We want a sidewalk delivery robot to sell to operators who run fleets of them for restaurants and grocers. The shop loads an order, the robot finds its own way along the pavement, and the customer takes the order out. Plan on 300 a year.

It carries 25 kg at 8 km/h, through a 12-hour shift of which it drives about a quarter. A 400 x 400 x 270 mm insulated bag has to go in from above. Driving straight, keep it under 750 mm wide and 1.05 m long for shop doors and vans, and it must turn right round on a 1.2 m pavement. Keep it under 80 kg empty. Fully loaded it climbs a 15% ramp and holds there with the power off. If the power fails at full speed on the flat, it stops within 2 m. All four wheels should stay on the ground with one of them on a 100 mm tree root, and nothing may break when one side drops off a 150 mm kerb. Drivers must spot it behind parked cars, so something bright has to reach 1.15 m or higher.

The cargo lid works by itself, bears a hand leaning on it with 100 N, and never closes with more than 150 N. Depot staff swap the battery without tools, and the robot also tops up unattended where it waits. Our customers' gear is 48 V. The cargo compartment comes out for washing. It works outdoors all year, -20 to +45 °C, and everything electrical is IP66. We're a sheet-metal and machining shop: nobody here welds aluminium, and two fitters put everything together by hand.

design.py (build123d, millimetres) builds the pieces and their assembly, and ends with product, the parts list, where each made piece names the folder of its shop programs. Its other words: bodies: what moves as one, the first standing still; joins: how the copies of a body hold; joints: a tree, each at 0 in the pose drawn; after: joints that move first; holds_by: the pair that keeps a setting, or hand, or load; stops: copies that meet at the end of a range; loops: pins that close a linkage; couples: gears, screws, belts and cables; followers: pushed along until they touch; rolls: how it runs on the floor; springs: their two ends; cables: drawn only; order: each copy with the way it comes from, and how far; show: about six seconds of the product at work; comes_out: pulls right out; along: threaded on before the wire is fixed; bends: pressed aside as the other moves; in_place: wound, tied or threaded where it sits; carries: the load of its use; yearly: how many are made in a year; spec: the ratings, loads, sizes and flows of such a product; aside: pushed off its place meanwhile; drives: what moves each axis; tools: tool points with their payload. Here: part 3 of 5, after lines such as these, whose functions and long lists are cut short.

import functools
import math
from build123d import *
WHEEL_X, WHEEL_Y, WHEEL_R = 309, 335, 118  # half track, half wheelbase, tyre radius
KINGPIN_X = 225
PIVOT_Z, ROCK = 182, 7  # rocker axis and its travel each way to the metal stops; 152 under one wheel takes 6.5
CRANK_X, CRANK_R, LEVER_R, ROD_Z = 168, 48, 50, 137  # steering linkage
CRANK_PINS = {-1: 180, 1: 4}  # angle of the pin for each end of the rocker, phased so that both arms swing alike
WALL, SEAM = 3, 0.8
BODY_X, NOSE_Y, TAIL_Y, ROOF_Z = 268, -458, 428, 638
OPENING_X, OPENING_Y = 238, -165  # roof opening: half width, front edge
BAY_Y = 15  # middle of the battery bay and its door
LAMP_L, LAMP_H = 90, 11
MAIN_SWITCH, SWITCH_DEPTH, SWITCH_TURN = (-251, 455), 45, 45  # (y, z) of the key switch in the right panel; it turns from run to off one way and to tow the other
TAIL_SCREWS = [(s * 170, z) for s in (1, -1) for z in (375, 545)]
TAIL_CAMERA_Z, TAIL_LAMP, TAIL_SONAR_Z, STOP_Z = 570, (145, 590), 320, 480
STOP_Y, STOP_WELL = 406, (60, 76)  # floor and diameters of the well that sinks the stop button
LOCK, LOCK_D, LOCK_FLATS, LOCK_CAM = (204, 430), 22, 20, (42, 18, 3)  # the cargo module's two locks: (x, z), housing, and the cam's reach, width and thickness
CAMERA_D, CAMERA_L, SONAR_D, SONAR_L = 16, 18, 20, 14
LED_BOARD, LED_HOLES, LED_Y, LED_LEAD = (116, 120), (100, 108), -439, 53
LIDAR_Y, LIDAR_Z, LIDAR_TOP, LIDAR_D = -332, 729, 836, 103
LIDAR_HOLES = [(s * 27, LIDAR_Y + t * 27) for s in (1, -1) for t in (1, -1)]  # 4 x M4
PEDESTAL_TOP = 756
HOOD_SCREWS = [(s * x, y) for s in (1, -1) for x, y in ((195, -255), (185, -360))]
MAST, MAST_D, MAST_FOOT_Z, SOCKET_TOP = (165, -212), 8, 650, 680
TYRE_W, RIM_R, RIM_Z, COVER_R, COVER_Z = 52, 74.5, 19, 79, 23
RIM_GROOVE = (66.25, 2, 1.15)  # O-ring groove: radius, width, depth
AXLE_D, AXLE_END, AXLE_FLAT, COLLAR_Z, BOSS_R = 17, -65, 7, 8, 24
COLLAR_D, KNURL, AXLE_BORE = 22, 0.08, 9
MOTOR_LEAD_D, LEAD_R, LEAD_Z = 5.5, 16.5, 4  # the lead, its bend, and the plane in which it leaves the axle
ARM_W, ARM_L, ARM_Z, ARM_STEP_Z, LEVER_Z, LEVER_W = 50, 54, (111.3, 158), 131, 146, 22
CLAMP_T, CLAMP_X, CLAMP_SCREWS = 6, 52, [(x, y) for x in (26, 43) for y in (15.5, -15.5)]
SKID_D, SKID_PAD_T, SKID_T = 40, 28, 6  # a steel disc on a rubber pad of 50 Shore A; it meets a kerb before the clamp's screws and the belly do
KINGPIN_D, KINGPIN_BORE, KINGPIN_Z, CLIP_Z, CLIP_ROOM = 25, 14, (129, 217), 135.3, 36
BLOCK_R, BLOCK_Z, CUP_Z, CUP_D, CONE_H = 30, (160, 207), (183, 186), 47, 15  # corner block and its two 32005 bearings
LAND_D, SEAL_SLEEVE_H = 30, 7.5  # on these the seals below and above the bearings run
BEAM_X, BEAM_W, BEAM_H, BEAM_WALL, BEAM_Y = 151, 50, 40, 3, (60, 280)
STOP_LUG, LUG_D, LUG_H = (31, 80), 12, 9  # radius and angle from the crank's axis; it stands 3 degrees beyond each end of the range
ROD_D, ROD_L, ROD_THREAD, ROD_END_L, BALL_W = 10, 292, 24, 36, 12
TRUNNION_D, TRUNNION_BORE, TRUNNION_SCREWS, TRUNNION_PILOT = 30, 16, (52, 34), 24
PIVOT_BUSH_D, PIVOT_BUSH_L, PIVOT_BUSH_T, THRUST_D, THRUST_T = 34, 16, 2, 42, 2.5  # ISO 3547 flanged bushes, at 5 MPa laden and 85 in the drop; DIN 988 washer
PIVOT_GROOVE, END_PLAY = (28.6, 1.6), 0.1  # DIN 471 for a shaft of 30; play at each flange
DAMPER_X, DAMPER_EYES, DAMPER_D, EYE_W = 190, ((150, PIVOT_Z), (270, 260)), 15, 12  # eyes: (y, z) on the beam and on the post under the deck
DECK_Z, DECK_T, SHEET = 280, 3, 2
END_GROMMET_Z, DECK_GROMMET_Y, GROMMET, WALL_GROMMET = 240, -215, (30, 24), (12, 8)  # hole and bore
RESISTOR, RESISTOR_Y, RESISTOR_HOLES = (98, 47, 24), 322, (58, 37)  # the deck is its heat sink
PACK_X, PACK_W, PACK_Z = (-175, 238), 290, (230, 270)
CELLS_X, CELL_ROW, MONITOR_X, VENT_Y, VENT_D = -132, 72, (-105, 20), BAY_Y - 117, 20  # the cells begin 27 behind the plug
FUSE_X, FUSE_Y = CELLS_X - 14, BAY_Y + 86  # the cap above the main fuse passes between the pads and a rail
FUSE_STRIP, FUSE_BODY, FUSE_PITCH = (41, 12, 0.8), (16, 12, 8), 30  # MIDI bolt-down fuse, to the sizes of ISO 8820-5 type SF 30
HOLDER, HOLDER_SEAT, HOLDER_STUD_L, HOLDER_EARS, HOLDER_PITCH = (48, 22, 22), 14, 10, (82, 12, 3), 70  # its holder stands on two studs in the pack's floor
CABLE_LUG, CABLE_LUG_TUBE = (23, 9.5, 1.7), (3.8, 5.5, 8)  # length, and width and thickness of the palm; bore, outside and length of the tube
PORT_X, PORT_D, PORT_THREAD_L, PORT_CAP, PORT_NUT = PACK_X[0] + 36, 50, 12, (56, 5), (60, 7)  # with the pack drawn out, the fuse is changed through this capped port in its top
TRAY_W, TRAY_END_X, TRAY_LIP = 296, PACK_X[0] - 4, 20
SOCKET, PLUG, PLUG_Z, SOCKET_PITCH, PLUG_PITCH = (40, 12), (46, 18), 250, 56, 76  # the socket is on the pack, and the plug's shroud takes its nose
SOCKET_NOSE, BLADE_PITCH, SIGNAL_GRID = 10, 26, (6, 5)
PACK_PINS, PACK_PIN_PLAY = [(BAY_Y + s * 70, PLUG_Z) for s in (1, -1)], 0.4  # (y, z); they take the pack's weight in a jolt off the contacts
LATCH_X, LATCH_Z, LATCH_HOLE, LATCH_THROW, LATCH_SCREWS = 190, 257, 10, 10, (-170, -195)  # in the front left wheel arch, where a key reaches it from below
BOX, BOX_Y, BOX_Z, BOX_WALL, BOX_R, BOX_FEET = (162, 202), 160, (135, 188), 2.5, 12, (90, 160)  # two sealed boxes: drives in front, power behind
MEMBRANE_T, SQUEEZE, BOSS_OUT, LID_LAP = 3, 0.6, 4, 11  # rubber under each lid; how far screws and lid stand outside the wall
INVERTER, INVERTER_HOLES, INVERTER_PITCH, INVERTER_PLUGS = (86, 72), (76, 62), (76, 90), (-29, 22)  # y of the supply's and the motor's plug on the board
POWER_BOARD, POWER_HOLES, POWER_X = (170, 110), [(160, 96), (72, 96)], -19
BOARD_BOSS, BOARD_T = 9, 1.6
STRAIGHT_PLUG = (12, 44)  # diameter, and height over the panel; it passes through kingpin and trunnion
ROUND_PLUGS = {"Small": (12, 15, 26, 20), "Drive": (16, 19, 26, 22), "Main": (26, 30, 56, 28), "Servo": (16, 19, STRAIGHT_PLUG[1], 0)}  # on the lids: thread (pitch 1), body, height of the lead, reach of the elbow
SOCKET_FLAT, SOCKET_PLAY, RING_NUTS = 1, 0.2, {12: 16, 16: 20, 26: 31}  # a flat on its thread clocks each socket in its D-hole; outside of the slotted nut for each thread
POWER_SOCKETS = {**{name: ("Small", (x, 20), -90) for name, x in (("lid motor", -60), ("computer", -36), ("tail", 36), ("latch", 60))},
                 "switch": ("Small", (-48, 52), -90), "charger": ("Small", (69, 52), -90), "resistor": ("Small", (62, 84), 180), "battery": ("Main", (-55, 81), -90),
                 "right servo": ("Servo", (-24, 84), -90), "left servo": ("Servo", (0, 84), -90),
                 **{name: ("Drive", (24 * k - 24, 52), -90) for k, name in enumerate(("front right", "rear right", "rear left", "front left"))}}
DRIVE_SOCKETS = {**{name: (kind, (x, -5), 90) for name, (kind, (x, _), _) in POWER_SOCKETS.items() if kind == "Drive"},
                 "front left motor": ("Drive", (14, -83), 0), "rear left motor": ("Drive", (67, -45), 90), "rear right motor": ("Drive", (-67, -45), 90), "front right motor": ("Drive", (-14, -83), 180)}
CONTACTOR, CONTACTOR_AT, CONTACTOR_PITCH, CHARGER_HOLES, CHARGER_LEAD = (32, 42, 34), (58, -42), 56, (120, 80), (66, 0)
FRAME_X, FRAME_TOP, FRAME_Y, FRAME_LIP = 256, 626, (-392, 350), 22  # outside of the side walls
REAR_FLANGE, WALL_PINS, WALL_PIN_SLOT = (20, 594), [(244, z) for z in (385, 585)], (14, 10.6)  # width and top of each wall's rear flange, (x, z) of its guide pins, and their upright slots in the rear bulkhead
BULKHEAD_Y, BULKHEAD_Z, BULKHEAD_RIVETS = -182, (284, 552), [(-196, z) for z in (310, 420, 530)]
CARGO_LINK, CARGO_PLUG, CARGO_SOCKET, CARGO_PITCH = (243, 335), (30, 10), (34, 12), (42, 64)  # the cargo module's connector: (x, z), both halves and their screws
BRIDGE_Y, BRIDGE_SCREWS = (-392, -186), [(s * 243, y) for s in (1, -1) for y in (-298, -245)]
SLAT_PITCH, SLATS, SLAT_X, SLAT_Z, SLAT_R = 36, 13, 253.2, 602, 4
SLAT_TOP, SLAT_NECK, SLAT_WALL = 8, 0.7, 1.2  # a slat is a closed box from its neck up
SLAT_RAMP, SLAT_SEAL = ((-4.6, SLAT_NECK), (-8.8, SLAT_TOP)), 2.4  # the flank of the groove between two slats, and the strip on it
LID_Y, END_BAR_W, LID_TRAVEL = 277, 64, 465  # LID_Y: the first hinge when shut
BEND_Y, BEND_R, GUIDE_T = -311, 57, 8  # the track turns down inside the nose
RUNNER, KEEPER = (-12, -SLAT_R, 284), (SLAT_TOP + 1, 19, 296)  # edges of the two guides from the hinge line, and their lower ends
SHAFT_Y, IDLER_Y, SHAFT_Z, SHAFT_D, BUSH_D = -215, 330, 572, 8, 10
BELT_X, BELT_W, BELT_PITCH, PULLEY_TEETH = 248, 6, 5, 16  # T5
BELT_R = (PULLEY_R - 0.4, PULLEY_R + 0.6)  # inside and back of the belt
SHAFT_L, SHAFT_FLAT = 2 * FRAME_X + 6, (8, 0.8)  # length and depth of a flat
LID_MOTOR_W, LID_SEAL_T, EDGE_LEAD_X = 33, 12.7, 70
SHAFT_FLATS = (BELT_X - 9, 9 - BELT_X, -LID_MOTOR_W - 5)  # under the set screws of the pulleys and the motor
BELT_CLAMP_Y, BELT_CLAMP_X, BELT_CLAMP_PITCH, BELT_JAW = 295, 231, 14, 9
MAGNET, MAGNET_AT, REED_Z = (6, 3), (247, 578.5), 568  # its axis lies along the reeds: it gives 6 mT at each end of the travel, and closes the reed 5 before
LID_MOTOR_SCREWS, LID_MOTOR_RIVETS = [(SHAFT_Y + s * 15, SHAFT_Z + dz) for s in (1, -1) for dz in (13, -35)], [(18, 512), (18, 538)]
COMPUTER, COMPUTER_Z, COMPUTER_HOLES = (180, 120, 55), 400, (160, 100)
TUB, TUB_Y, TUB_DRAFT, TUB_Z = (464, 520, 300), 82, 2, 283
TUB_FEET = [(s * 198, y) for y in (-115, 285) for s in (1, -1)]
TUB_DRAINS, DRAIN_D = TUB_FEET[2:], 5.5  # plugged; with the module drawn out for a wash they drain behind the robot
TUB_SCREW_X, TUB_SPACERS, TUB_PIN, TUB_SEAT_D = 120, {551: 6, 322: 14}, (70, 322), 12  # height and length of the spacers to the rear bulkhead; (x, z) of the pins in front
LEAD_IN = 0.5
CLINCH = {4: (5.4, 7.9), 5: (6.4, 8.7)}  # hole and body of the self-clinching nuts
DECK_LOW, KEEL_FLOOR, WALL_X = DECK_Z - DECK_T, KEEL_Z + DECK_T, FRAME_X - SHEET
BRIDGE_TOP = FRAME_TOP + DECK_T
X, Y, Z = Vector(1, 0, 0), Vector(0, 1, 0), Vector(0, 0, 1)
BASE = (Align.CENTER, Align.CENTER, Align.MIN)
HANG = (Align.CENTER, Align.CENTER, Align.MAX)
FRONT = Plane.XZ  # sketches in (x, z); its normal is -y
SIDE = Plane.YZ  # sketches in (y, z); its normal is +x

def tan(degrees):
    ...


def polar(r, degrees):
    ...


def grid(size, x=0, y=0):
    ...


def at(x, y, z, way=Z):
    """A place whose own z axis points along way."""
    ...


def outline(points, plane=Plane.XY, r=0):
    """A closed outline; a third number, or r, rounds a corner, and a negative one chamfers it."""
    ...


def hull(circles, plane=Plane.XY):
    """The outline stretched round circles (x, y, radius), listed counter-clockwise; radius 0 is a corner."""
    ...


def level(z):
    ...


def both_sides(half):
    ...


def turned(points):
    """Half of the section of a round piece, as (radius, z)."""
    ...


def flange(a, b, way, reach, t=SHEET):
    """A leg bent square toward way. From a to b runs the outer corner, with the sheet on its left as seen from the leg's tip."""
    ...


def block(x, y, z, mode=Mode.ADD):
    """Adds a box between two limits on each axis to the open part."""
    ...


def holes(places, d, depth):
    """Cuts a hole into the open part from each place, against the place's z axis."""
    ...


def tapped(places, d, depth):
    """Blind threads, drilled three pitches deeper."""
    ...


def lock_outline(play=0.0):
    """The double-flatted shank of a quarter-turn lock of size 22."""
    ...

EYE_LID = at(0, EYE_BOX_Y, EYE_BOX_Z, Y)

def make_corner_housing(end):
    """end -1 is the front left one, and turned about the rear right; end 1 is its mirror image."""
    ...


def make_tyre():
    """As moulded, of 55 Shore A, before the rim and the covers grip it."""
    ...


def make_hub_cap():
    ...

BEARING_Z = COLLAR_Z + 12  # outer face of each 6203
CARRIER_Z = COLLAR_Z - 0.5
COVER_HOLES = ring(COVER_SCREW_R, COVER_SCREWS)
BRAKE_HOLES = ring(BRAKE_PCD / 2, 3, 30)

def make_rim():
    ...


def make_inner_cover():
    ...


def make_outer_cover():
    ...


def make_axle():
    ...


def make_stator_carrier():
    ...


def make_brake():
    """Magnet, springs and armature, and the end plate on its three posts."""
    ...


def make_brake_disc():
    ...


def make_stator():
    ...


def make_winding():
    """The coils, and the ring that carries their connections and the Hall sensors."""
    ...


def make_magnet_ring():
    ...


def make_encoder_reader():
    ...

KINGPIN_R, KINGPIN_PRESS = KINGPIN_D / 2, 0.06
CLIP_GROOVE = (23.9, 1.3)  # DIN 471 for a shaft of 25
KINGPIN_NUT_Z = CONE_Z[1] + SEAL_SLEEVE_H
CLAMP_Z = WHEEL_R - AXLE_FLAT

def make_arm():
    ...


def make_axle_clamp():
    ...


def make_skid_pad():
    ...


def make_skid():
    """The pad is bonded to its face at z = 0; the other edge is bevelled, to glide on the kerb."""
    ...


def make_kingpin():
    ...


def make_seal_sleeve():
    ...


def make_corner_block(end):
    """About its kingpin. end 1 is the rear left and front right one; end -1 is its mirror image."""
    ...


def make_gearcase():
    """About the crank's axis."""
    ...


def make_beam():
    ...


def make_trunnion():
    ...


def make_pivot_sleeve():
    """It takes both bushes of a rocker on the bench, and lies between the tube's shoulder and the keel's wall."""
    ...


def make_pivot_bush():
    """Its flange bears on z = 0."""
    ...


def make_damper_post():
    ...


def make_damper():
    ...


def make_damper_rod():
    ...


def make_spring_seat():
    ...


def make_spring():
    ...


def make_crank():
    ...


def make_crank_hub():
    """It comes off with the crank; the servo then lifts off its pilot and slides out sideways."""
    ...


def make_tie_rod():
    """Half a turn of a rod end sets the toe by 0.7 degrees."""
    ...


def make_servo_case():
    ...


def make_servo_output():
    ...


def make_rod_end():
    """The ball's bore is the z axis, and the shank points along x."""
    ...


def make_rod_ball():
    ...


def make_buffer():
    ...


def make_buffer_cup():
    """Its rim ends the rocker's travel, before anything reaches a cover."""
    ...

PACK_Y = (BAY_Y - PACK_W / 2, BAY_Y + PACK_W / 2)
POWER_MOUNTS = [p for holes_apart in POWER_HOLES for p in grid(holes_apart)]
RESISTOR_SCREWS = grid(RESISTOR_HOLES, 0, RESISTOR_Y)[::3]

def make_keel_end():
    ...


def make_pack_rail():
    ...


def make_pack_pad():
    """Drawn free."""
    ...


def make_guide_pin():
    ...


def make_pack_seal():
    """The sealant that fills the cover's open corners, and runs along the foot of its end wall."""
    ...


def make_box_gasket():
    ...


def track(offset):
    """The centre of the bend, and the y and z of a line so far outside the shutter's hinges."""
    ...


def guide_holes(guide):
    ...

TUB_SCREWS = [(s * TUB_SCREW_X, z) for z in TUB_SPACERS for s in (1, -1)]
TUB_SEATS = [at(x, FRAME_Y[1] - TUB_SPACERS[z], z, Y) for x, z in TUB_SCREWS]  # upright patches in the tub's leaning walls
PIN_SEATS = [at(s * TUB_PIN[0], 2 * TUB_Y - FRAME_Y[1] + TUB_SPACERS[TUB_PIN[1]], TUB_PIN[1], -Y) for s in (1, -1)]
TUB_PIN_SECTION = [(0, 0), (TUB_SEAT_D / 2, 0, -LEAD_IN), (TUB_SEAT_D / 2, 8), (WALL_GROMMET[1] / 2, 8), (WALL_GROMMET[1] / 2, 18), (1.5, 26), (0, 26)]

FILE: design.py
def make_rear_bulkhead():
    """On the walls' guide pins it is the frame's rear cross tie."""
    rear = FRAME_Y[1] + SHEET
    with BuildPart() as bulkhead:
        extrude(outline(both_sides([(FRAME_X, DECK_Z + 3), (FRAME_X, FRAME_TOP - 10), (OPENING_X, FRAME_TOP + 6)]), FRONT.offset(-rear), 4), SHEET)
        holes([at(x, rear, z, Y) for x, z in TAIL_SCREWS + TUB_SCREWS], CLINCH[5][0], SHEET)
        holes([at(s * LOCK[0], rear, LOCK[1], Y) for s in (1, -1)], 13, SHEET)
        holes([at(EDGE_LEAD_X, rear, SLAT_Z, Y)], 6, SHEET)
        with BuildSketch(FRONT.offset(-rear)):
            with Locations(*both_sides(WALL_PINS)):
                SlotOverall(*WALL_PIN_SLOT, rotation=90)
            with Locations(CARGO_LINK):
                RectangleRounded(CARGO_PLUG[1] + 0.4, CARGO_PLUG[0] + 0.4, 2)
                for pitch, d in zip(CARGO_PITCH, (3.4, 7)):  # the plug's screws, and room for the heads of the socket's
                    with GridLocations(0, pitch, 1, 2):
                        Circle(d / 2)
        extrude(amount=SHEET, mode=Mode.SUBTRACT)
    return bulkhead.part


def make_bridge():
    t, (front, rear), z = DECK_T, BRIDGE_Y, FRAME_TOP

    def through(spots, d):
        holes([at(x, y, z + t) for x, y in spots], d, t)
    with BuildPart() as bridge:
        extrude(outline(both_sides([(200, front + 2 * t), (WALL_X - 2, front + 60), (WALL_X - 2, rear - 2 * t)]), level(z), 6), t)
        add([flange((-s * 185, y, z), (s * 185, y, z), Z, 16, t) for s, y in ((1, front), (-1, rear))])
        through(BRIDGE_SCREWS + LIDAR_HOLES, 4.5)
        through(HOOD_SCREWS, 4)
        through([MAST], 5.5)
    return bridge.part


def make_motor_bracket():
    t, y = SHEET, BULKHEAD_Y - SHEET
    with BuildPart() as bracket:
        extrude(outline([(y - 2 * t, 500), (y - 2 * t, SHAFT_Z + 21, 4), (SHAFT_Y - 23, SHAFT_Z + 21, 4), (SHAFT_Y - 23, SHAFT_Z - 44, 4)], SIDE), t)
        add(flange((0, y, 502), (0, y, BULKHEAD_Z[1] - 2), X, 28))
        holes([at(t, a, z, X) for a, z in LID_MOTOR_SCREWS], 4.5, t)
        holes([at(t, SHAFT_Y, SHAFT_Z, X)], 16, t)
        holes([at(x, y, z, Y) for x, z in LID_MOTOR_RIVETS], 4.1, t)
    return bracket.part


def tub_body(inset):
    (w, length, depth), grow = TUB, WALL - inset
    top, narrow = TUB_Z + WALL + depth, (depth + grow) * tan(TUB_DRAFT)
    with BuildPart() as body:
        with BuildSketch(level(top)):
            with Locations((0, TUB_Y)):
                RectangleRounded(w + 2 * grow, length + 2 * grow, 40 + grow)
        with BuildSketch(level(TUB_Z + inset)):
            with Locations((0, TUB_Y)):
                RectangleRounded(w + 2 * (grow - narrow), length + 2 * (grow - narrow), 40 + grow - narrow)
        loft(ruled=True)
        fillet(body.faces().sort_by(Axis.Z)[0].edges(), 12 + grow)
        for x, y in TUB_FEET + [(0, TUB_Y)]:  # it slides on these over the deck
            with Locations((x, y, DECK_Z + inset)):
                Cone(7 + grow, 11 + grow, 4, align=BASE)
    return body.part


def tub_moulding():
    with BuildPart() as tub:
        add(tub_body(0))
        add(tub_body(WALL), mode=Mode.SUBTRACT)
        holes([at(x, y, DECK_Z + WALL) for x, y in TUB_DRAINS], DRAIN_D, WALL)
        with Locations(*TUB_SEATS, *PIN_SEATS):
            Cylinder(TUB_SEAT_D / 2 - 0.5, 1, align=HANG)
        holes([seat * Pos(0, 0, -WALL) for seat in TUB_SEATS + PIN_SEATS], TUB_SEAT_D - 1, 1)
    return tub.part


def make_tub():
    with BuildPart() as tub:
        add(tub_moulding())
        holes(TUB_SEATS + PIN_SEATS, 5.5, WALL)
    return tub.part


def make_drain_plug():
    """Its head lies on z = 0, the floor of the tub's foot; drawn free."""
    stem = DRAIN_D / 2 + 0.15
    return round_part([(0, 0.5 - WALL), (stem, 0.5 - WALL, -LEAD_IN), (stem, 0), (5.5, 0), (5.5, 2, 1), (2, 2), (2, 9, 1), (0, 9)])


def make_tub_pin():
    with BuildPart() as pin:
        revolve(turned(TUB_PIN_SECTION), Axis.Z)
        tapped([at(0, 0, 0, -Z)], 5, 9)
    return pin.part


# ======== Shutter
def knuckle(y):
    """Adds to the open sketch the hook in which the next slat's bead turns."""
    with Locations((y, 0)):
        Circle(SLAT_R)
        Circle(2.2, mode=Mode.SUBTRACT)
    add(outline([(y, 0), (y - 6, 3), (y - 6, -6), (y - 3.2, -5.6)]), mode=Mode.SUBTRACT)


def slat_section():
    """The underside stays above the runner's crown in the bend."""
    (_, (crest, top)), t, back = SLAT_RAMP, SLAT_WALL, 2.6 - SLAT_PITCH
    with BuildSketch() as section:
        Circle(2)
        add(outline([(0, SLAT_NECK), SLAT_RAMP[0], (crest, top, 1.5), (back, top, 1.5), (back, -SLAT_NECK), (0, -SLAT_NECK)]))
        add(outline([(crest + 2.9, t - SLAT_NECK), (crest - 0.7, top - t), (back + 1.5, top - t), (back + 1.5, t - SLAT_NECK)], r=0.6), mode=Mode.SUBTRACT)
        knuckle(-SLAT_PITCH)
    return section.face()


def end_bar_section():
    with BuildSketch() as section:
        add(outline([(0, -SLAT_R), (END_BAR_W, -SLAT_R, 3), (END_BAR_W, SLAT_TOP, 3), (2.6, SLAT_TOP, 1.5), (2.6, 0), (0, 0)]))
        for a, b in ((4.5, 17), (18.5, 40), (41.5, END_BAR_W - 1.5)):
            add(outline([(a, -2.5), (b, -2.5), (b, SLAT_TOP - 1.5), (a, SLAT_TOP - 1.5)], r=1.5), mode=Mode.SUBTRACT)
        knuckle(0)
    return section.face()


def make_slat():
    with BuildPart() as slat:
        extrude(SIDE * slat_section(), SLAT_X, both=True)
    return slat.part


def make_slat_seal():
    """Drawn free; in the flat shutter the next hook squeezes it by a third, and rain runs off beyond the tub."""
    foot, top = map(Vector, SLAT_RAMP)
    with BuildPart() as seal:
        with BuildSketch(SIDE):
            with Locations(Location(foot, math.degrees(math.atan2(top.Y - foot.Y, top.X - foot.X)))):
                Rectangle(SLAT_SEAL, SLAT_SEAL, align=(Align.MIN, Align.MAX))
        extrude(amount=SLAT_X, both=True)
    return seal.part


CLAMP_HOLES = [(s * BELT_CLAMP_X, BELT_CLAMP_Y + t * BELT_CLAMP_PITCH / 2) for s in (1, -1) for t in (1, -1)]


def make_end_bar():
    with BuildPart() as bar:
        extrude(SIDE * end_bar_section(), SLAT_X, both=True)
        screws = [at(x, y - LID_Y, SLAT_TOP) for x, y in CLAMP_HOLES]
        holes(screws, 3.2, SLAT_TOP + SLAT_R)
        holes(screws, 6, SLAT_TOP)  # the heads pass the upper wall and clamp the lower one
    return bar.part


def make_guide(guide):
    """The runner or the keeper."""
    (_, y0, z0), (_, y1, z1), rear = track(guide[0]), track(guide[1]), FRAME_Y[1] - 6
    with BuildPart() as strip:
        extrude(outline([(rear, z0, -2), (y0, z0, BEND_R + guide[0]), (y0, guide[2]), (y1, guide[2]), (y1, z1, BEND_R + guide[1]), (rear, z1, -2)], SIDE), GUIDE_T)
        holes([at(GUIDE_T, y, z, X) for y, z in guide_holes(guide)], 2.3, GUIDE_T)
    return strip.part


def make_lid_shaft():
    with BuildPart() as shaft:
        Cylinder(SHAFT_D / 2, SHAFT_L)
        chamfer(shaft.edges().filter_by(GeomType.CIRCLE), LEAD_IN)
        for z in SHAFT_FLATS:
            block((-5, 5), (SHAFT_D / 2 - SHAFT_FLAT[1], 5), (z - SHAFT_FLAT[0] / 2, z + SHAFT_FLAT[0] / 2), Mode.SUBTRACT)
    return shaft.part


def make_belt_clamp():
    x, under = BELT_X, SLAT_Z - SLAT_R
    low, high = SHAFT_Z + BELT_R[0], SHAFT_Z + BELT_R[1] + 0.3
    section = [(BELT_CLAMP_X - 5, under), (BELT_CLAMP_X - 5, high + 2.5), (x - 10, high + 2.5), (x - 10, low - BELT_JAW), (x + 4, low - BELT_JAW), (x + 4, low), (x - BELT_W / 2 - 0.1, low), (x - BELT_W / 2 - 0.1, high), (x + 4, high), (x + 4, high + 4), (x - 4, high + 4), (x - 4, under)]
    with BuildPart() as clamp:
        extrude(outline(section, FRONT), BELT_CLAMP_PITCH, both=True)
        for k in range(-2, 3):  # the belt's teeth lie in these gaps
            block((x - BELT_W / 2 - 0.1, x + 4), (k * BELT_PITCH - 1.5, k * BELT_PITCH + 1.5), (low - 1.5, low), Mode.SUBTRACT)
        holes([at(BELT_CLAMP_X, s * BELT_CLAMP_PITCH / 2, under) for s in (1, -1)], 2.3, 11)
        with BuildSketch(FRONT):  # the magnet goes in edgewise from below
            with Locations((MAGNET_AT[0], MAGNET_AT[1] - MAGNET[0] / 2)):
                SlotCenterToCenter(MAGNET[0], MAGNET[0] + 0.2, rotation=90)
        extrude(amount=MAGNET[1] / 2 + 0.1, both=True, mode=Mode.SUBTRACT)
    return clamp.part


def make_belt():
    with BuildPart() as belt:
        for r, mode in zip(BELT_R[::-1], (Mode.ADD, Mode.SUBTRACT)):
            extrude(hull([(SHAFT_Y, SHAFT_Z, r), (IDLER_Y, SHAFT_Z, r)], SIDE), BELT_W / 2, both=True, mode=mode)
    return belt.part


def make_pulley(bore, hub=0):
    r = BELT_R[0]
    with BuildPart() as pulley:
        with BuildSketch():
            Circle(r)
            with PolarLocations(r, PULLEY_TEETH):
                Rectangle(2.6, 2.4, mode=Mode.SUBTRACT)
        extrude(amount=3.9, both=True)
        with Locations((0, 0, 4.4), (0, 0, -4.4)):
            Cylinder(r + 2.7, 1)
        if hub:
            with Locations((0, 0, -4.9)):
                Cylinder(9, hub, align=HANG)
            holes([at(0, 9, -9, Y)], 4, 9)
        Cylinder(bore / 2, 40, mode=Mode.SUBTRACT)
    return pulley.part


def make_lid_motor():
    with BuildPart() as motor:
        extrude(outline([(SHAFT_Y + y, SHAFT_Z + z) for y, z in both_sides([(20, 18), (20, -40)])], SIDE, 3), -LID_MOTOR_W)
        with Locations((-LID_MOTOR_W / 2, SHAFT_Y, SHAFT_Z - 40)):
            Cylinder(15.75, 60, align=HANG)
        holes([at(0, SHAFT_Y, SHAFT_Z, X)], 14.1, LID_MOTOR_W)
        holes([at(0, y, z, X) for y, z in LID_MOTOR_SCREWS], 4, 8)
    return motor.part


def make_lid_motor_hub():
    with BuildPart() as hub:
        revolve(turned([(SHAFT_D / 2, 0), (7, 0), (7, -LID_MOTOR_W - 0.1), (9, -LID_MOTOR_W - 0.1), (9, -LID_MOTOR_W - 10), (SHAFT_D / 2, -LID_MOTOR_W - 10)]), Axis.Z)
        holes([at(0, 9, SHAFT_FLATS[2], Y)], 4, 9)
    return hub.part


def make_lid_seal():
    """A safety edge: pressed before the lid is at its reed switch, it reverses the lid. Drawn free; the shut lid squeezes it by 29 %."""
    with BuildPart() as seal:
        block((2 - OPENING_X, OPENING_X - 2), (FRAME_Y[1] - LID_SEAL_T, FRAME_Y[1]), (SLAT_Z - 7, SLAT_Z + 18))
    return seal.part


# ======== Boards
def board(size, mounts):
    with BuildPart() as bare:
        with BuildSketch():
            RectangleRounded(*size, 3)
            with Locations(*mounts):
                Circle(1.6, mode=Mode.SUBTRACT)
        extrude(amount=BOARD_T)
    return bare.part


def make_inverter():
    return board(INVERTER, grid(INVERTER_HOLES))


def make_power_board():
    return board(POWER_BOARD, POWER_MOUNTS)


def make_led_board():
    return board(LED_BOARD, grid(LED_HOLES))


# ======== Bought units
def round_part(section):
    with BuildPart() as part:
        revolve(turned(section), Axis.Z)
    return part.part


def make_cells():
    z = PACK_Z[0] + SHEET
    with BuildPart() as cells:
        for row in range(5):
            x = CELLS_X + 2 + row * CELL_ROW
            with BuildSketch(SIDE.offset(x)):
                with Locations((BAY_Y, z + 11)):
                    with GridLocations(21.4, 0, 13, 1):
                        Circle(10.5)
            extrude(amount=70)
        for row in range(6):  # holders and bus strips
            block((CELLS_X + row * CELL_ROW, CELLS_X + 2 + row * CELL_ROW), (BAY_Y - 139, BAY_Y + 139), (z, z + 21.8))
    return cells.part


def make_battery_monitor():
    with BuildPart() as monitor:
        block(MONITOR_X, (BAY_Y - 35, BAY_Y + 35), (PACK_Z[0] + SHEET + 21.8, PACK_Z[1] - 6))
    return monitor.part


def connector(size, pitch):
    """Half of a blind-mate connector: its flange bears on z = 0 and its body lies below."""
    with BuildPart() as half:
        Box(pitch + 10, size[1] + 4, 5, align=HANG)
        Box(*size, 14, align=HANG)
        holes([at(s * pitch / 2, 0, 0) for s in (1, -1)], 3, 5)
    return half.part


def make_blind_plug(size, pitch):
    with BuildPart() as plug:
        add(connector(size, pitch))
        extrude(outline(grid(size)[:2] + grid(size)[:1:-1], r=2), SHEET)
        with GridLocations(8, 0, 4, 1):
            Box(1.5, 8, 12, align=BASE)
    return plug.part


def make_blind_socket(size, pitch, nose):
    with BuildPart() as socket:
        add(connector(size, pitch))
        extrude(outline(grid(size)[:2] + grid(size)[:1:-1], r=2), nose)
        with Locations((0, 0, nose)):
            with GridLocations(8, 0, 4, 1):
                Box(1.5, 8.4, 11, align=HANG, mode=Mode.SUBTRACT)
    return socket.part


def battery_contacts(power, signal, play=0.0):
    """Two blades, and four pins that stop short of them, from the floor of the plug's shroud."""
    with BuildPart() as contacts:
        with GridLocations(BLADE_PITCH, 0, 2, 1):
            Box(1.5, 8 + play, power, align=BASE)
        with GridLocations(*SIGNAL_GRID, 2, 2):
            Cylinder(0.75, signal, align=BASE)
    return contacts.part


def make_battery_socket():
    """The live half: its contacts lie deep in narrow slots."""
    face = SHEET + SOCKET_NOSE
    with BuildPart() as socket:
        add(connector(SOCKET, SOCKET_PITCH))
        with BuildSketch():
            RectangleRounded(*SOCKET, 2)
        extrude(amount=face)
        chamfer(socket.edges().group_by(Axis.Z)[-1], 1)
        add(at(0, 0, face, -Z) * battery_contacts(11, 11, 0.4), mode=Mode.SUBTRACT)
    return socket.part


def make_battery_plug():
    mouth = PACK_X[0] - TRAY_END_X
    with BuildPart() as plug:
        add(connector(PLUG, PLUG_PITCH))
        with BuildSketch():
            RectangleRounded(*PLUG, 2)
        extrude(amount=mouth - 0.5)
        with BuildSketch(level(mouth)):
            RectangleRounded(SOCKET[0] + 0.4, SOCKET[1] + 0.4, 2.2)
        extrude(amount=-SOCKET_NOSE, mode=Mode.SUBTRACT)
        add(Pos(0, 0, mouth - SOCKET_NOSE) * battery_contacts(9, 5))
    return plug.part


@functools.cache
def make_round_socket(d, flats, from_behind=False):
    """The panel's face is z = 0. The sealed flange lies on it, or behind the panel; a key in the mouth clocks the plug."""
    with BuildPart() as socket:
        revolve(turned([(0, -8), (d / 2, -8, -LEAD_IN), (d / 2, 14), (d / 2 - 2, 14, -LEAD_IN), (d / 2 - 2, 5), (0, 5)]), Axis.Z)
        if not from_behind:
            block((-d, SOCKET_FLAT - d / 2), (-d, d), (-8, 0), Mode.SUBTRACT)
        add(Pos(0, 0, -(DECK_T + 3) * from_behind) * make_nut(d - 3, flats, 3))
        block((d / 2 - 3, d / 2 - 1), (-0.7, 0.7), (5, 12))
    return socket.part


@functools.cache
def make_angled_plug(kind):
    """It stands in its socket's frame; its coupling ring screws onto the socket, and the lead leaves along x."""
    d, body, height, reach = ROUND_PLUGS[kind]
    with BuildPart() as plug:
        revolve(turned([(0, 5), (d / 2 - 2, 5, -LEAD_IN), (d / 2 - 2, 14), (d / 2, 14), (d / 2, 7), (body / 2, 7), (body / 2, height + d / 2, 2), (0, height + d / 2)]), Axis.Z)
        block((d / 2 - 3, d / 2), (-0.8, 0.8), (5, 12.5), Mode.SUBTRACT)
        add(at(0, 0, height, X) * make_sleeve(0, d - 5, reach))
    return plug.part


def make_straight_plug():
    """It passes through kingpin or trunnion, so a wheel or a servo comes off with its lead."""
    d, top = STRAIGHT_PLUG
    with BuildPart() as plug:
        revolve(turned([(0, 5), (d / 2, 5, -LEAD_IN), (d / 2, top - 10), (4, top), (0, top)]), Axis.Z)
        block((5, 8), (-0.8, 0.8), (5, 12.5), Mode.SUBTRACT)
    return plug.part


def make_vent():
    with BuildPart() as vent:
        revolve(turned([(7, -8), (VENT_D / 2, -8, -LEAD_IN), (VENT_D / 2, 4), (11.5, 4), (11.5, 10, 2), (0, 10), (0, 8), (7, 8)]), Axis.Z)
        add(make_nut(VENT_D - 1, 24, 4))
        holes([at(12, 0, 6, X), at(0, 12, 6, Y)], 3, 24)
    return vent.part


TERMINAL_STUDS = [Pos(s * FUSE_PITCH / 2, 0, HOLDER_SEAT) for s in (1, -1)]


def make_terminal_stud():
    """Its head is moulded into the holder; the nut clamps fuse and ring terminal on the collar, at z = 0."""
    with BuildPart() as stud:
        revolve(turned([(0, -7), (2.5, -7), (2.5, -2), (5, -2), (5, 0), (2.5, 0), (2.5, HOLDER_STUD_L, -LEAD_IN), (0, HOLDER_STUD_L)]), Axis.Z)
        add(Pos(0, 0, -7) * make_nut(4, 8, 3))
    return stud.part


def make_fuse_holder():
    """It stands on z = 0; its two walls shield the studs."""
    length, width, height = HOLDER
    with BuildPart() as holder:
        Box(*HOLDER, align=BASE)
        with Locations((0, 0, HOLDER_SEAT)):
            Box(length, width - 4, height, align=BASE, mode=Mode.SUBTRACT)
            Box(FUSE_BODY[0] + 1, width - 4, FUSE_BODY[2] + 1, mode=Mode.SUBTRACT)
        add([place * make_terminal_stud() for place in TERMINAL_STUDS], mode=Mode.SUBTRACT)
        with BuildSketch():
            SlotOverall(*HOLDER_EARS[:2])
            with GridLocations(HOLDER_PITCH, 0, 2, 1):
                Circle(2.25, mode=Mode.SUBTRACT)
        extrude(amount=HOLDER_EARS[2])
    return holder.part


def make_main_fuse():
    """Its strip bears on z = 0."""
    with BuildPart() as fuse:
        with BuildSketch():
            RectangleRounded(*FUSE_STRIP[:2], 2)
            with GridLocations(FUSE_PITCH, 0, 2, 1):
                Circle(2.7, mode=Mode.SUBTRACT)
        extrude(amount=FUSE_STRIP[2])
        with Locations((0, 0, FUSE_STRIP[2] / 2)):
            Box(*FUSE_BODY)
    return fuse.part


CABLE_LUG_END, CABLE_LUG_Z = CABLE_LUG[0] - CABLE_LUG[1] / 2, CABLE_LUG_TUBE[1] / 2


def make_cable_lug():
    """Its palm bears on z = 0, and the lead leaves along x."""
    (_, width, t), (bore, _, crimp) = CABLE_LUG, CABLE_LUG_TUBE
    with BuildPart() as lug:
        extrude(hull([(0, 0, width / 2), (CABLE_LUG_END - crimp, 0, 2)]), t)
        with BuildSketch(SIDE.offset(CABLE_LUG_END)):
            with Locations((0, CABLE_LUG_Z)):
                Circle(CABLE_LUG_Z)
        extrude(amount=-crimp)
        holes([at(0, 0, t)], 5.3, t)
        holes([at(CABLE_LUG_END, 0, CABLE_LUG_Z, X)], bore, crimp)
    return lug.part


def make_fuse_cap():
    """Its sealed head bears on z = 0."""
    r, (head, height) = PORT_D / 2, PORT_CAP
    with BuildPart() as cap:
        revolve(turned([(0, 0), (r - 3, 0), (r - 3, -PORT_THREAD_L), (r, -PORT_THREAD_L, -LEAD_IN), (r, 0), (head / 2, 0), (head / 2, height, 2), (0, height)]), Axis.Z)
        with Locations((0, 0, height)):
            Box(3, r, height / 2, align=HANG, mode=Mode.SUBTRACT)
    return cap.part


def make_resistor():
    length, width, height = RESISTOR
    with BuildPart() as resistor:
        with Locations((0, RESISTOR_Y, DECK_LOW)):
            Box(length, width, 3.5, align=HANG)
            Box(length, width - 20, height, align=HANG)
        with Locations((0, RESISTOR_Y, DECK_LOW - height)):
            with GridLocations(0, 5, 1, 5):
                Box(length, 2, 6, mode=Mode.SUBTRACT)
        holes([at(*p, DECK_LOW) for p in RESISTOR_SCREWS], 4.4, 3.5)
    return resistor.part


LOCK_GRIP = TAIL_Y - FRAME_Y[1] + SHEET  # from the tail's face to the front of the side wall's flange


def make_lock():
    """Its head bears on z = 0."""
    with BuildPart() as housing:
        revolve(turned([(0, 0), (14, 0), (14, 4, 2), (0, 4)]), Axis.Z)
        extrude(lock_outline(), 8 - LOCK_GRIP)
        holes([at(0, 0, 4)], 12.1, LOCK_GRIP)
    return housing.part


def make_lock_barrel():
    with BuildPart() as barrel:
        add(Pos(0, 0, -LOCK_GRIP) * make_sleeve(0, 12, LOCK_GRIP + 4))
        block((-4, 4), (-4, 4), (-LOCK_GRIP - LOCK_CAM[2], -LOCK_GRIP))
        block((-1, 1), (-4, 4), (-12, 4), Mode.SUBTRACT)
    return barrel.part


def make_lock_cam():
    reach, width, t = LOCK_CAM
    with BuildPart() as cam:
        extrude(hull([(0, 0, width / 2), (reach - width / 2, 0, width / 2)], level(-LOCK_GRIP - t)), t)
        chamfer(cam.edges().group_by(Axis.Z)[-1], 1)
        Box(8, 8, 3 * LOCK_GRIP, mode=Mode.SUBTRACT)
    return cam.part


def make_main_switch():
    """Its head bears on z = 0; it has the shank and the key of the cargo locks."""
    with BuildPart() as switch:
        revolve(turned([(0, 0), (14, 0), (14, 4, 2), (0, 4)]), Axis.Z)
        extrude(lock_outline(), -SWITCH_DEPTH)
        holes([at(0, 0, 4)], 12.1, 24)
    return switch.part


def make_switch_barrel():
    with BuildPart() as barrel:
        add(at(0, 0, 4, -Z) * make_sleeve(0, 12, 24))
        block((-1, 1), (-4, 4), (-12, 4), Mode.SUBTRACT)
    return barrel.part


LATCH_FACE = BAY_Y - TRAY_W / 2 - TRAY_LIP - 2


def make_latch_case():
    """A key in the barrel underneath draws the bolt back without power."""
    with BuildPart() as case:
        block((LATCH_X - 14, LATCH_X + 14), (LATCH_FACE - 50, LATCH_FACE), (LATCH_Z - 12, DECK_LOW))
        with Locations((LATCH_X, LATCH_FACE - 36, LATCH_Z - 18)):
            Cylinder(9, 6, align=BASE)
            Box(2, 8, 12, align=BASE, mode=Mode.SUBTRACT)
        holes([at(LATCH_X, LATCH_FACE, LATCH_Z, Y)], 8.1, 20 + LATCH_THROW)
        holes([at(LATCH_X, y, DECK_LOW) for y in LATCH_SCREWS], 4, 7)
    return case.part


def make_latch_bolt():
    """The pack pushes it back by its bevel on the way in."""
    tip = PACK_Y[0] + 5 - LATCH_FACE
    with BuildPart() as bolt:
        revolve(turned([(0, -20), (4, -20), (4, tip), (0, tip)]), Axis.Z)
        extrude(outline([(-2.5, tip), (4.5, tip), (4.5, tip - 7)], FRONT), 5, both=True, mode=Mode.SUBTRACT)
    return bolt.part


def make_contactor():
    with BuildPart() as contactor:
        with BuildSketch():
            SlotOverall(CONTACTOR_PITCH + 12, 16, rotation=90)
        extrude(amount=2.5)
        Box(*CONTACTOR, align=BASE)
        holes([at(0, s * CONTACTOR_PITCH / 2, 2.5) for s in (1, -1)], 4, 2.5)
    return contactor.part


def make_charger():
    with BuildPart() as pad:
        with BuildSketch():
            RectangleRounded(CHARGER_HOLES[0] + 36, CHARGER_HOLES[1] + 20, 12)
        extrude(amount=-6.5)
        with Locations(CHARGER_LEAD):
            Cylinder(5, DECK_T + 1, align=BASE)  # the lead's moulded outlet
        holes([at(x, y, 0) for x, y in grid(CHARGER_HOLES)], 4, 5.8)
    return pad.part


def make_computer():
    w, h, depth = COMPUTER
    with BuildPart() as computer:
        Box(w, h, depth - 15, align=BASE)
        with GridLocations(9, 0, 19, 1):
            Box(2, h, depth, align=BASE)
        holes([at(x, y, 0, -Z) for x, y in grid(COMPUTER_HOLES)], 4, 8)
    return computer.part

def make_lidar_base():
    with BuildPart() as base:
        Cylinder(LIDAR_D / 2, PEDESTAL_TOP - LIDAR_Z, align=BASE)
        holes([at(x, y - LIDAR_Y, 0, -Z) for x, y in LIDAR_HOLES], 4, 8)
    return base.part


def make_lidar_window():
    return round_part([(0, 0), (LIDAR_D / 2 - 0.5, 0), (LIDAR_D / 2 - 0.5, LIDAR_TOP - PEDESTAL_TOP - 10), (0, LIDAR_TOP - PEDESTAL_TOP - 10)])


def make_lidar_cap():
    return round_part([(0, -10), (LIDAR_D / 2, -10), (LIDAR_D / 2, 0, 3), (0, 0)])


def make_lidar_post():
    with BuildPart() as post:
        with BuildSketch():
            RegularPolygon(4, 6, major_radius=False)
        extrude(amount=LIDAR_Z - BRIDGE_TOP)
        Cylinder(2, LIDAR_Z - BRIDGE_TOP + 6, align=BASE)
        holes([at(0, 0, 0, -Z)], 4, 10)
    return post.part


def make_camera():
    """Its lens lies on z = 0 and looks along z."""
    return round_part([(0, -0.6), (5, -0.6), (5.6, 0), (CAMERA_D / 2, 0), (CAMERA_D / 2, -CAMERA_L), (12, -CAMERA_L), (12, -CAMERA_L - 20, -1), (0, -CAMERA_L - 20)])


def make_sonar():
    r = SONAR_D / 2
    return round_part([(0, 0), (r - 2.4, 0), (r - 2.4, -1.5), (r - 0.9, -1.5), (r - 0.9, 0), (r, 0), (r, -SONAR_L), (r + 2, -SONAR_L), (r + 2, -SONAR_L - 8), (0, -SONAR_L - 8)])


def make_lamp():
    """Its flange bears on z = 0, the inside of the shell."""
    with BuildPart() as lamp:
        with BuildSketch():
            SlotOverall(LAMP_L, LAMP_H)
        extrude(amount=WALL)
        with BuildSketch():
            SlotOverall(LAMP_L + 4, LAMP_H + 2)
        extrude(amount=-5)
    return lamp.part


def make_speaker():
    return round_part([(0, -7), (10, -8), (31, -1), (31, 0), (35, 0), (35, -3), (17, -12), (17, -20), (0, -20)])


def make_antenna():
    return round_part([(0, 0), (28, 0), (27, 14, 4), (0, 14)])


def make_reed_switch():
    with BuildPart() as switch:
        Box(28, 9, 8, align=BASE)
    return switch.part


def make_stop_body():
    return round_part([(9.15, 11), (14.75, 11, 1.2), (14.75, 0), (11, 0), (11, -20), (0, -20), (0, -1), (9.15, -1)])


def make_stop_head():
    return round_part([(0, 4), (9, 4), (9, 20), (15, 20, 1.5), (15, 39, 9.5), (0, 39)])


def make_stop_contacts():
    with BuildPart() as contacts:
        block((-15, 15), (-19, 19), (-47, -14))
        holes([at(0, 0, -14)], 22, 6)
    return contacts.part


# ======== Standard parts
def make_sleeve(bore, outside, height):
    with BuildPart() as sleeve:
        Cylinder(outside / 2, height, align=BASE)
        if bore:
            Cylinder(bore / 2, height, align=BASE, mode=Mode.SUBTRACT)
    return sleeve.part


def socket_screw(section, key, top, depth):
    with BuildPart() as screw:
        revolve(turned(section), Axis.Z)
        with BuildSketch(level(top)):
            RegularPolygon(key / 2, 6, major_radius=False)
        extrude(amount=-depth, mode=Mode.SUBTRACT)
    return screw.part


@functools.cache
def make_button_screw(d, length):
    head, key = {3: (5.7, 2), 4: (7.6, 2.5), 5: (9.5, 3), 6: (10.5, 4), 8: (14, 5)}[d]
    return socket_screw([(0, -length), (d / 2, -length), (d / 2, 0), (head / 2, 0), (head / 2, 0.55 * d, 0.42 * d), (0, 0.55 * d)], key, 0.55 * d, 0.35 * d)


@functools.cache
def make_countersunk_screw(d, length):
    return socket_screw([(0, -length), (d / 2, -length), (d / 2, -0.62 * d), (1.12 * d, 0), (0, 0)], {4: 2.5, 5: 3, 8: 5}[d], 0, 0.4 * d)


@functools.cache
def make_tapping_screw(d, length):
    head, height = {2.9: (5.5, 2.4), 3.5: (6.6, 2.9)}[d]
    with BuildPart() as screw:
        revolve(turned([(0, -length), (0.1 * d, -length), (d / 2, 0.8 * d - length), (d / 2, 0), (head / 2, 0), (head / 2, height, 1.2), (0, height)]), Axis.Z)
        with Locations((0, 0, height)):
            for turn in (0, 90):
                Box(d, 0.7, 1.4, rotation=(0, 0, turn), align=HANG, mode=Mode.SUBTRACT)
    return screw.part


def make_set_screw(length):
    return socket_screw([(0, -length), (2, -length, -0.45), (2, 0), (0, 0)], 2, 0, 2)


def make_shoulder_screw(d, length):
    thread_d, thread_l, head, height, key = {6: (5, 9.5, 10, 4.5, 3), 8: (6, 11, 13, 5.5, 4)}[d]
    r, tip = d / 2 - 0.01, -length - thread_l
    return socket_screw([(0, tip), (thread_d / 2, tip), (thread_d / 2, -length), (r, -length), (r, 0), (head / 2, 0), (head / 2, height, -0.4), (0, height)], key, height, 2.5)


def make_rivet(grip):
    return round_part([(0, 2.4), (3.5, 2.4, 2.3), (3.5, 0), (2, 0), (2, -grip), (3.5, -grip), (3.5, -grip - 2.4, 2.3), (0, -grip - 2.4)])


def make_nut(d, flats, height):
    with BuildPart() as nut:
        with BuildSketch():
            RegularPolygon(flats / 2, 6, major_radius=False)
            Circle(d / 2, mode=Mode.SUBTRACT)
        extrude(amount=height)
    return nut.part


def make_flange_nut():
    with BuildPart() as nut:
        add([make_nut(5, 8, 5), make_sleeve(5, 11.8, 1)])
    return nut.part


def make_slotted_nut(d, outside):
    with BuildPart() as nut:
        add(make_sleeve(d, outside, 7))
        with PolarLocations(outside / 2, 4, 45):
            Box(4, 5, 14, mode=Mode.SUBTRACT)
    return nut.part


@functools.cache
def make_ring_nut(d):
    """A tube key turns it by its two slots."""
    with BuildPart() as nut:
        add(make_sleeve(d, RING_NUTS[d], 3))
        with Locations((0, 0, 3)):
            Box(2, RING_NUTS[d], 1, align=HANG, mode=Mode.SUBTRACT)
    return nut.part


def make_clinch_nut(d):
    hole, body = CLINCH[d]
    return round_part([(d / 2, -0.9), (hole / 2, -0.9), (hole / 2, 0), (body / 2, 0), (body / 2, 2), (d / 2, 2)])


def make_clinch_stud(d, length):
    return round_part([(0, 0), (d / 2, 0), (d / 2, length, -LEAD_IN), (0, length)])


def make_circlip(d, width):
    """For a groove of this diameter and width."""
    r = d / 2
    with BuildPart() as clip:
        with BuildSketch():
            with Locations((0, 0.6)):
                Circle(1.2 * r)
            with Locations((4.1, -r - 1.4), (-4.1, -r - 1.4)):
                RectangleRounded(4, 5, 1)
                Circle(1, mode=Mode.SUBTRACT)
            Circle(r, mode=Mode.SUBTRACT)
            Rectangle(4.2, 2 * r, align=(Align.CENTER, Align.MAX), mode=Mode.SUBTRACT)
        extrude(amount=0.1 - width)
    return clip.part


def make_taper_cup():
    """Outer ring of a 32005, with its back on z = 0."""
    return round_part([(18.7, 0), (CUP_D / 2, 0, 0.6), (CUP_D / 2, 11.5), (22, 11.5)])


def make_taper_cone():
    """Inner ring of a 32005 with its rollers and cage."""
    return round_part([(KINGPIN_R, 0), (15, 0), (15, 2), (19.23, 2), (22.1, 12), (18, 13.5), (18, CONE_H), (KINGPIN_R, CONE_H, 0.6)])


def make_shaft_seal(bore, outside, width):
    r, top, lip = bore / 2, outside / 2, width - 0.4
    return round_part([(r + 1.5, 0), (top, 0, -0.5), (top, width, -0.5), (top - 1.8, width), (top - 1.8, 2), (r + 2.4, 2), (r + 2.4, lip), (r + 1.6, lip), (r, lip - 1.4), (r + 1.4, 2)])


def make_o_ring():
    with BuildPart() as o_ring:
        Torus(RIM_GROOVE[0], 0.75)
    return o_ring.part


def make_gland():
    d, bore, flats, cap, height = 20, 12, 24, 26, 28
    with BuildPart() as gland:
        revolve(turned([(bore / 2, -8), (d / 2, -8), (d / 2, 3.5), (d / 2 - 0.4, 3.5), (d / 2 - 0.4, 5.5), (cap / 2, 5.5), (cap / 2, height, 4), (bore / 2, height)]), Axis.Z)
        add(make_nut(d - 1, flats, 3.5))
    return gland.part


def make_grommet(t, size=GROMMET):
    r, bore = size[0] / 2, size[1] / 2
    lip = r + min(2, r / 6)
    return round_part([(bore, 2, 0.8), (lip, 2, 1), (lip, 0), (r, 0), (r, -t), (lip, -t), (lip, -t - 2, 1), (bore, -t - 2, 0.8)])


def make_bush():
    return round_part([(SHAFT_D / 2 + 0.02, -1), (7.5, -1), (7.5, 0), (BUSH_D / 2 + 0.03, 0), (BUSH_D / 2 + 0.03, 4.5, -0.3), (SHAFT_D / 2 + 0.02, 4.5)])


# ======== Places. The right running gear is the left one turned half round; the corners count front left, rear left, rear right, front right.
SIDES, ENDS, SIGNS = [Location(), Rot(0, 0, 180)], (-1, 1), (1, -1)
WHEELS = [side * at(WHEEL_X, e * WHEEL_Y, WHEEL_R, X) for side in SIDES for e in ENDS]
KINGPINS = [side * Pos(KINGPIN_X, e * WHEEL_Y, 0) for side in SIDES for e in ENDS]
CRANKS = [side * Pos(CRANK_X, 0, 0) for side in SIDES]
PIVOTS = [side * at(0, 0, PIVOT_Z, X) for side in SIDES]
BEAMS = [side * Pos(BEAM_X, 0, PIVOT_Z) * Rot(0, 0, 90 * (1 - e)) for side in SIDES for e in ENDS]
TAPERS = [k * at(0, 0, z, way) for k in KINGPINS for z, way in zip(CUP_Z, (-Z, Z))]
PULLEYS, IDLERS = ([Pos(0, y, SHAFT_Z) * side * at(BELT_X, 0, 0, X) for side in SIDES] for y in (SHAFT_Y, IDLER_Y))
SHAFT, STOP = at(0, SHAFT_Y, SHAFT_Z, X), at(0, STOP_Y, STOP_Z, Y)
DRIVE_BOX, POWER_BOX = Pos(0, -BOX_Y, 0), Pos(0, BOX_Y, 0)
LID_PLACES = {name: rim * Pos(0, 0, MEMBRANE_T - SQUEEZE) for name, rim in (("Drive", DRIVE_BOX * Pos(0, 0, BOX_Z[1])), ("Power", POWER_BOX * Pos(0, 0, BOX_Z[1])), ("Eye", EYE_LID))}
SOCKET_PLACE, PLUG_PLACE = at(PACK_X[0] + SHEET, BAY_Y, PLUG_Z, -X), at(TRAY_END_X, BAY_Y, PLUG_Z, X)
PIN_PLACES = [at(s * x, FRAME_Y[1], z, Y) for s in SIGNS for x, z in WALL_PINS] + [at(PACK_X[0], y, z, -X) for y, z in PACK_PINS]
SWITCH_PLACE = at(-BODY_X, *MAIN_SWITCH, -X)
REED_Y = (BELT_CLAMP_Y, BELT_CLAMP_Y - LID_TRAVEL)
VENT_PLACE, PORT_PLACE = at(PACK_X[0], VENT_Y, PLUG_Z, -X), at(PORT_X, FUSE_Y, PACK_Z[1])
HOLDER_PLACE = Pos(FUSE_X, FUSE_Y, PACK_Z[0] + SHEET) * Rot(0, 0, 90)
FUSE_PLACE = HOLDER_PLACE * Pos(0, 0, HOLDER_SEAT)
FUSE_LUGS = [FUSE_PLACE * side * Pos(FUSE_PITCH / 2, 0, FUSE_STRIP[2]) for side in SIDES]
DAMPERS, DAMPER_RODS = ([side * Plane((DAMPER_X, *a), x_dir=X, z_dir=Vector(0, *b) - Vector(0, *a)).location for side in SIDES] for a, b in (DAMPER_EYES, DAMPER_EYES[::-1]))
DAMPER_BOLTS, DAMPER_SCREWS = ([side * at(DAMPER_X + EYE_W / 2, *eye, X) for side in SIDES] for eye in DAMPER_EYES)
DAMPER_GRIP = DAMPER_X + EYE_W / 2 - BEAM_X + BEAM_W / 2  # the bolt's shoulder runs right through the beam, so its nut doesn't crush it
LOCKS = [Plane((s * LOCK[0], TAIL_Y, LOCK[1]), x_dir=s * X, z_dir=Y).location for s in SIGNS]
CARGO_PLUG_PLACE, CARGO_SOCKET_PLACE = (Plane((CARGO_LINK[0], FRAME_Y[1] + s * SHEET, CARGO_LINK[1]), x_dir=Z, z_dir=-s * Y).location for s in SIGNS)
SOCKETS = {(lid, name): (kind, LID_PLACES[lid] * Pos(*p, DECK_T) * Rot(0, 0, turn)) for lid, sockets in (("Drive", DRIVE_SOCKETS), ("Power", POWER_SOCKETS)) for name, (kind, p, turn) in sockets.items()}
SOCKETS_OF = {kind: [place for other, place in SOCKETS.values() if other == kind] for kind in ROUND_PLUGS}
UNDER_LID = at(0, 0, -DECK_T, -Z)


def rod_ends(end):
    """Both balls of a left tie rod, each with its x axis toward the other."""
    pin, lever = Vector(CRANK_X, 0, ROD_Z) + Vector(polar(CRANK_R, CRANK_PINS[end])), Vector(KINGPIN_X - LEVER_R, end * WHEEL_Y, ROD_Z)
    return [Plane(a, x_dir=b - a, z_dir=Z).location for a, b in ((pin, lever), (lever, pin))]


ROD_ENDS = [side * place for side in SIDES for e in ENDS for place in rod_ends(e)]
RODS = [a * at((a.position - b.position).length / 2, 0, 0, X) for a, b in zip(ROD_ENDS[::2], ROD_ENDS[1::2])]


def up(spots, z):
    return [at(x, y, z) for x, y in spots]


def down(spots, z):
    return [at(x, y, z, -Z) for x, y in spots]


def on_walls(spots, x, way=1):
    return [at(s * x, y, z, way * s * X) for s in SIGNS for y, z in spots]


if __name__ == "__main__":
    tyre, hub_cap, rim, inner_cover, outer_cover = make_tyre(), make_hub_cap(), make_rim(), make_inner_cover(), make_outer_cover()
    axle, carrier, stator, winding, magnet_ring = make_axle(), make_stator_carrier(), make_stator(), make_winding(), make_magnet_ring()
    encoder_ring, encoder_reader, o_ring, wheel_seal = make_sleeve(48.06, 56, 5), make_encoder_reader(), make_o_ring(), make_shaft_seal(AXLE_D, 30, 7)
    wheel_inner, wheel_outer, lead_seal = make_sleeve(AXLE_D, 24.4, 12), make_sleeve(24.5, 40, 12), make_sleeve(MOTOR_LEAD_D, AXLE_BORE + 0.6, 10)
    brake, brake_disc, lead_bush, straight_plug = make_brake(), make_brake_disc(), make_sleeve(MOTOR_LEAD_D + 1, KINGPIN_BORE + 0.6, 10), make_straight_plug()
    arm, axle_clamp, kingpin, circlip = make_arm(), make_axle_clamp(), make_kingpin(), make_circlip(*CLIP_GROOVE)
    skid_pad, skid = make_skid_pad(), make_skid()
    cup, cone, kingpin_seal, seal_sleeve, kingpin_nut = make_taper_cup(), make_taper_cone(), make_shaft_seal(LAND_D, CUP_D, 5), make_seal_sleeve(), make_slotted_nut(KINGPIN_D, 38)
    block_a, block_b, gearcase, beam, trunnion = make_corner_block(-1), make_corner_block(1), make_gearcase(), make_beam(), make_trunnion()
    servo_case, servo_output, crank, crank_hub, stop_sleeve = make_servo_case(), make_servo_output(), make_crank(), make_crank_hub(), make_sleeve(LUG_D - 0.5, 15, LUG_H)
    tie_rod, rod_end, rod_ball, jam_nut, rod_spacer = make_tie_rod(), make_rod_end(), make_rod_ball(), make_nut(8, 13, 4), make_sleeve(8.2, 17, LEVER_Z - ROD_Z - BALL_W / 2)
    pivot_sleeve, pivot_bush, thrust_washer, pivot_clip = make_pivot_sleeve(), make_pivot_bush(), make_sleeve(TRUNNION_D + 0.1, THRUST_D, THRUST_T), make_circlip(*PIVOT_GROOVE)
    damper, damper_rod, damper_post, damper_spacer = make_damper(), make_damper_rod(), make_damper_post(), make_sleeve(8.2, 14, DAMPER_GRIP - EYE_W - BEAM_W)
    damper_bolt, damper_screw, damper_washer, damper_nut = make_shoulder_screw(8, DAMPER_GRIP), make_shoulder_screw(8, EYE_W), make_sleeve(6.4, 12, 1.6), make_nut(6, 10, 7)
    lock, lock_barrel, lock_cam, lock_nut, tub_pin = make_lock(), make_lock_barrel(), make_lock_cam(), make_nut(LOCK_D, 27, 5), make_tub_pin()
    box_gasket, nut_m20, small_grommet = make_box_gasket(), make_nut(20, 24, 3), make_grommet(SHEET, WALL_GROMMET)
    seat, spring, buffer, keel_end, inverter = make_spring_seat(), make_spring(), make_buffer(), make_keel_end(), make_inverter()
    buffer_cup, guide_pin, pin_washer, pack_rail, pack_pad, drain_plug = make_buffer_cup(), make_guide_pin(), make_sleeve(5.3, 10, 1), make_pack_rail(), make_pack_pad(), make_drain_plug()
    housing_a, housing_b, gland_nut, pack_seal = make_corner_housing(-1), make_corner_housing(1), make_nut(16, 19, 2.8), make_pack_seal()
    nut_m4, nut_m5, rivet_4, rivet_5, grommet_2, grommet_3 = make_clinch_nut(4), make_clinch_nut(5), make_rivet(4), make_rivet(5), make_grommet(SHEET), make_grommet(DECK_T)
    runner, keeper, slat, slat_seal, belt, belt_clamp = make_guide(RUNNER), make_guide(KEEPER), make_slat(), make_slat_seal(), make_belt(), make_belt_clamp()
    pulley, idler, idler_screw, idler_washer, idler_nut = make_pulley(SHAFT_D, 8), make_pulley(6.04), make_shoulder_screw(6, 10), make_sleeve(5.3, 10, 1), make_nut(5, 8, 6.2)
    bush, set_screw, magnet, reed_switch, lidar_post = make_bush(), make_set_screw(6), make_sleeve(0, *MAGNET), make_reed_switch(), make_lidar_post()
    camera, sonar, lamp, speaker, led_board = make_camera(), make_sonar(), make_lamp(), make_speaker(), make_led_board()
    clamps = [Pos(0, BELT_CLAMP_Y, 0) * side for side in SIDES]
    guides = [Pos(x, 0, 0) for x in (WALL_X - GUIDE_T, -WALL_X)]
    assembly = Compound(children=[
        *[w * tyre for w in WHEELS],  # Tyre
        *[w * hub_cap for w in WHEELS],  # Hub cap
        *[w * rim for w in WHEELS],  # Rim
        *[w * outer_cover for w in WHEELS],  # Outer cover
        *[w * Rot(180, 0, 0) * inner_cover for w in WHEELS],  # Inner cover
        *[w * at(x, y, s * COVER_Z, s * Z) * make_countersunk_screw(4, 12) for w in WHEELS for s in SIGNS for x, y in COVER_HOLES],  # Cover screw
        *[w * Pos(0, 0, s * (RIM_Z - RIM_GROOVE[2] + 0.75)) * o_ring for w in WHEELS for s in SIGNS],  # Cover O-ring
        *[w * magnet_ring for w in WHEELS],  # Motor rotor
        *[w * stator for w in WHEELS],  # Motor stator
        *[w * winding for w in WHEELS],  # Motor winding
        *[w * carrier for w in WHEELS],  # Stator carrier
        *[w * axle for w in WHEELS],  # Axle
        *[w * brake for w in WHEELS],  # Brake
        *[w * brake_disc for w in WHEELS],  # Brake disc
        *[w * p * make_button_screw(3, 12) for w in WHEELS for p in up(BRAKE_HOLES, CARRIER_Z)],  # Brake screw
        *[w * Pos(0, 0, AXLE_END + 1) * lead_seal for w in WHEELS],  # Lead seal
        *[w * Pos(0, 0, COLLAR_Z + 2) * encoder_ring for w in WHEELS],  # Encoder ring
        *[w * Rot(0, 0, 30) * encoder_reader for w in WHEELS],  # Encoder reader
        *[w * Pos(0, 0, z) * wheel_inner for w in WHEELS for z in (COLLAR_Z, -BEARING_Z)],  # Wheel bearing inner ring
        *[w * Pos(0, 0, z) * wheel_outer for w in WHEELS for z in (COLLAR_Z, -BEARING_Z)],  # Wheel bearing outer ring
        *[w * Pos(0, 0, -BEARING_Z - 7.5) * wheel_seal for w in WHEELS],  # Wheel seal
        *[k * arm for k in KINGPINS],  # Arm
        *[k * axle_clamp for k in KINGPINS],  # Axle clamp
        *[k * at(0, 0, CLAMP_Z - CLAMP_T, -Z) * skid_pad for k in KINGPINS],  # Skid pad
        *[k * at(0, 0, CLAMP_Z - CLAMP_T - SKID_PAD_T, -Z) * skid for k in KINGPINS],  # Skid
        *[k * p * make_button_screw(6, 16) for k in KINGPINS for p in down(CLAMP_SCREWS, CLAMP_Z - CLAMP_T)],  # Clamp screw
        *[k * kingpin for k in KINGPINS],  # Kingpin
        *[k * Pos(0, 0, CLIP_Z) * circlip for k in KINGPINS],  # Circlip
        *[p * cup for p in TAPERS],  # Kingpin bearing outer ring
        *[p * cone for p in TAPERS],  # Kingpin bearing inner ring
        *[k * p * kingpin_seal for k in KINGPINS for p in (at(0, 0, BLOCK_Z[0] + 0.5), at(0, 0, BLOCK_Z[1], -Z))],  # Kingpin seal
        *[k * seal_sleeve for k in KINGPINS],  # Seal sleeve
        *[k * Pos(0, 0, KINGPIN_NUT_Z) * kingpin_nut for k in KINGPINS],  # Kingpin nut
        *[k * at(0, 0, KINGPIN_Z[1], -Z) * lead_bush for k in KINGPINS],  # Lead bush
        *[k * block_a for k in KINGPINS[::2]],  # Corner block A
        *[k * block_b for k in KINGPINS[1::2]],  # Corner block B
        *[b * beam for b in BEAMS],  # Beam
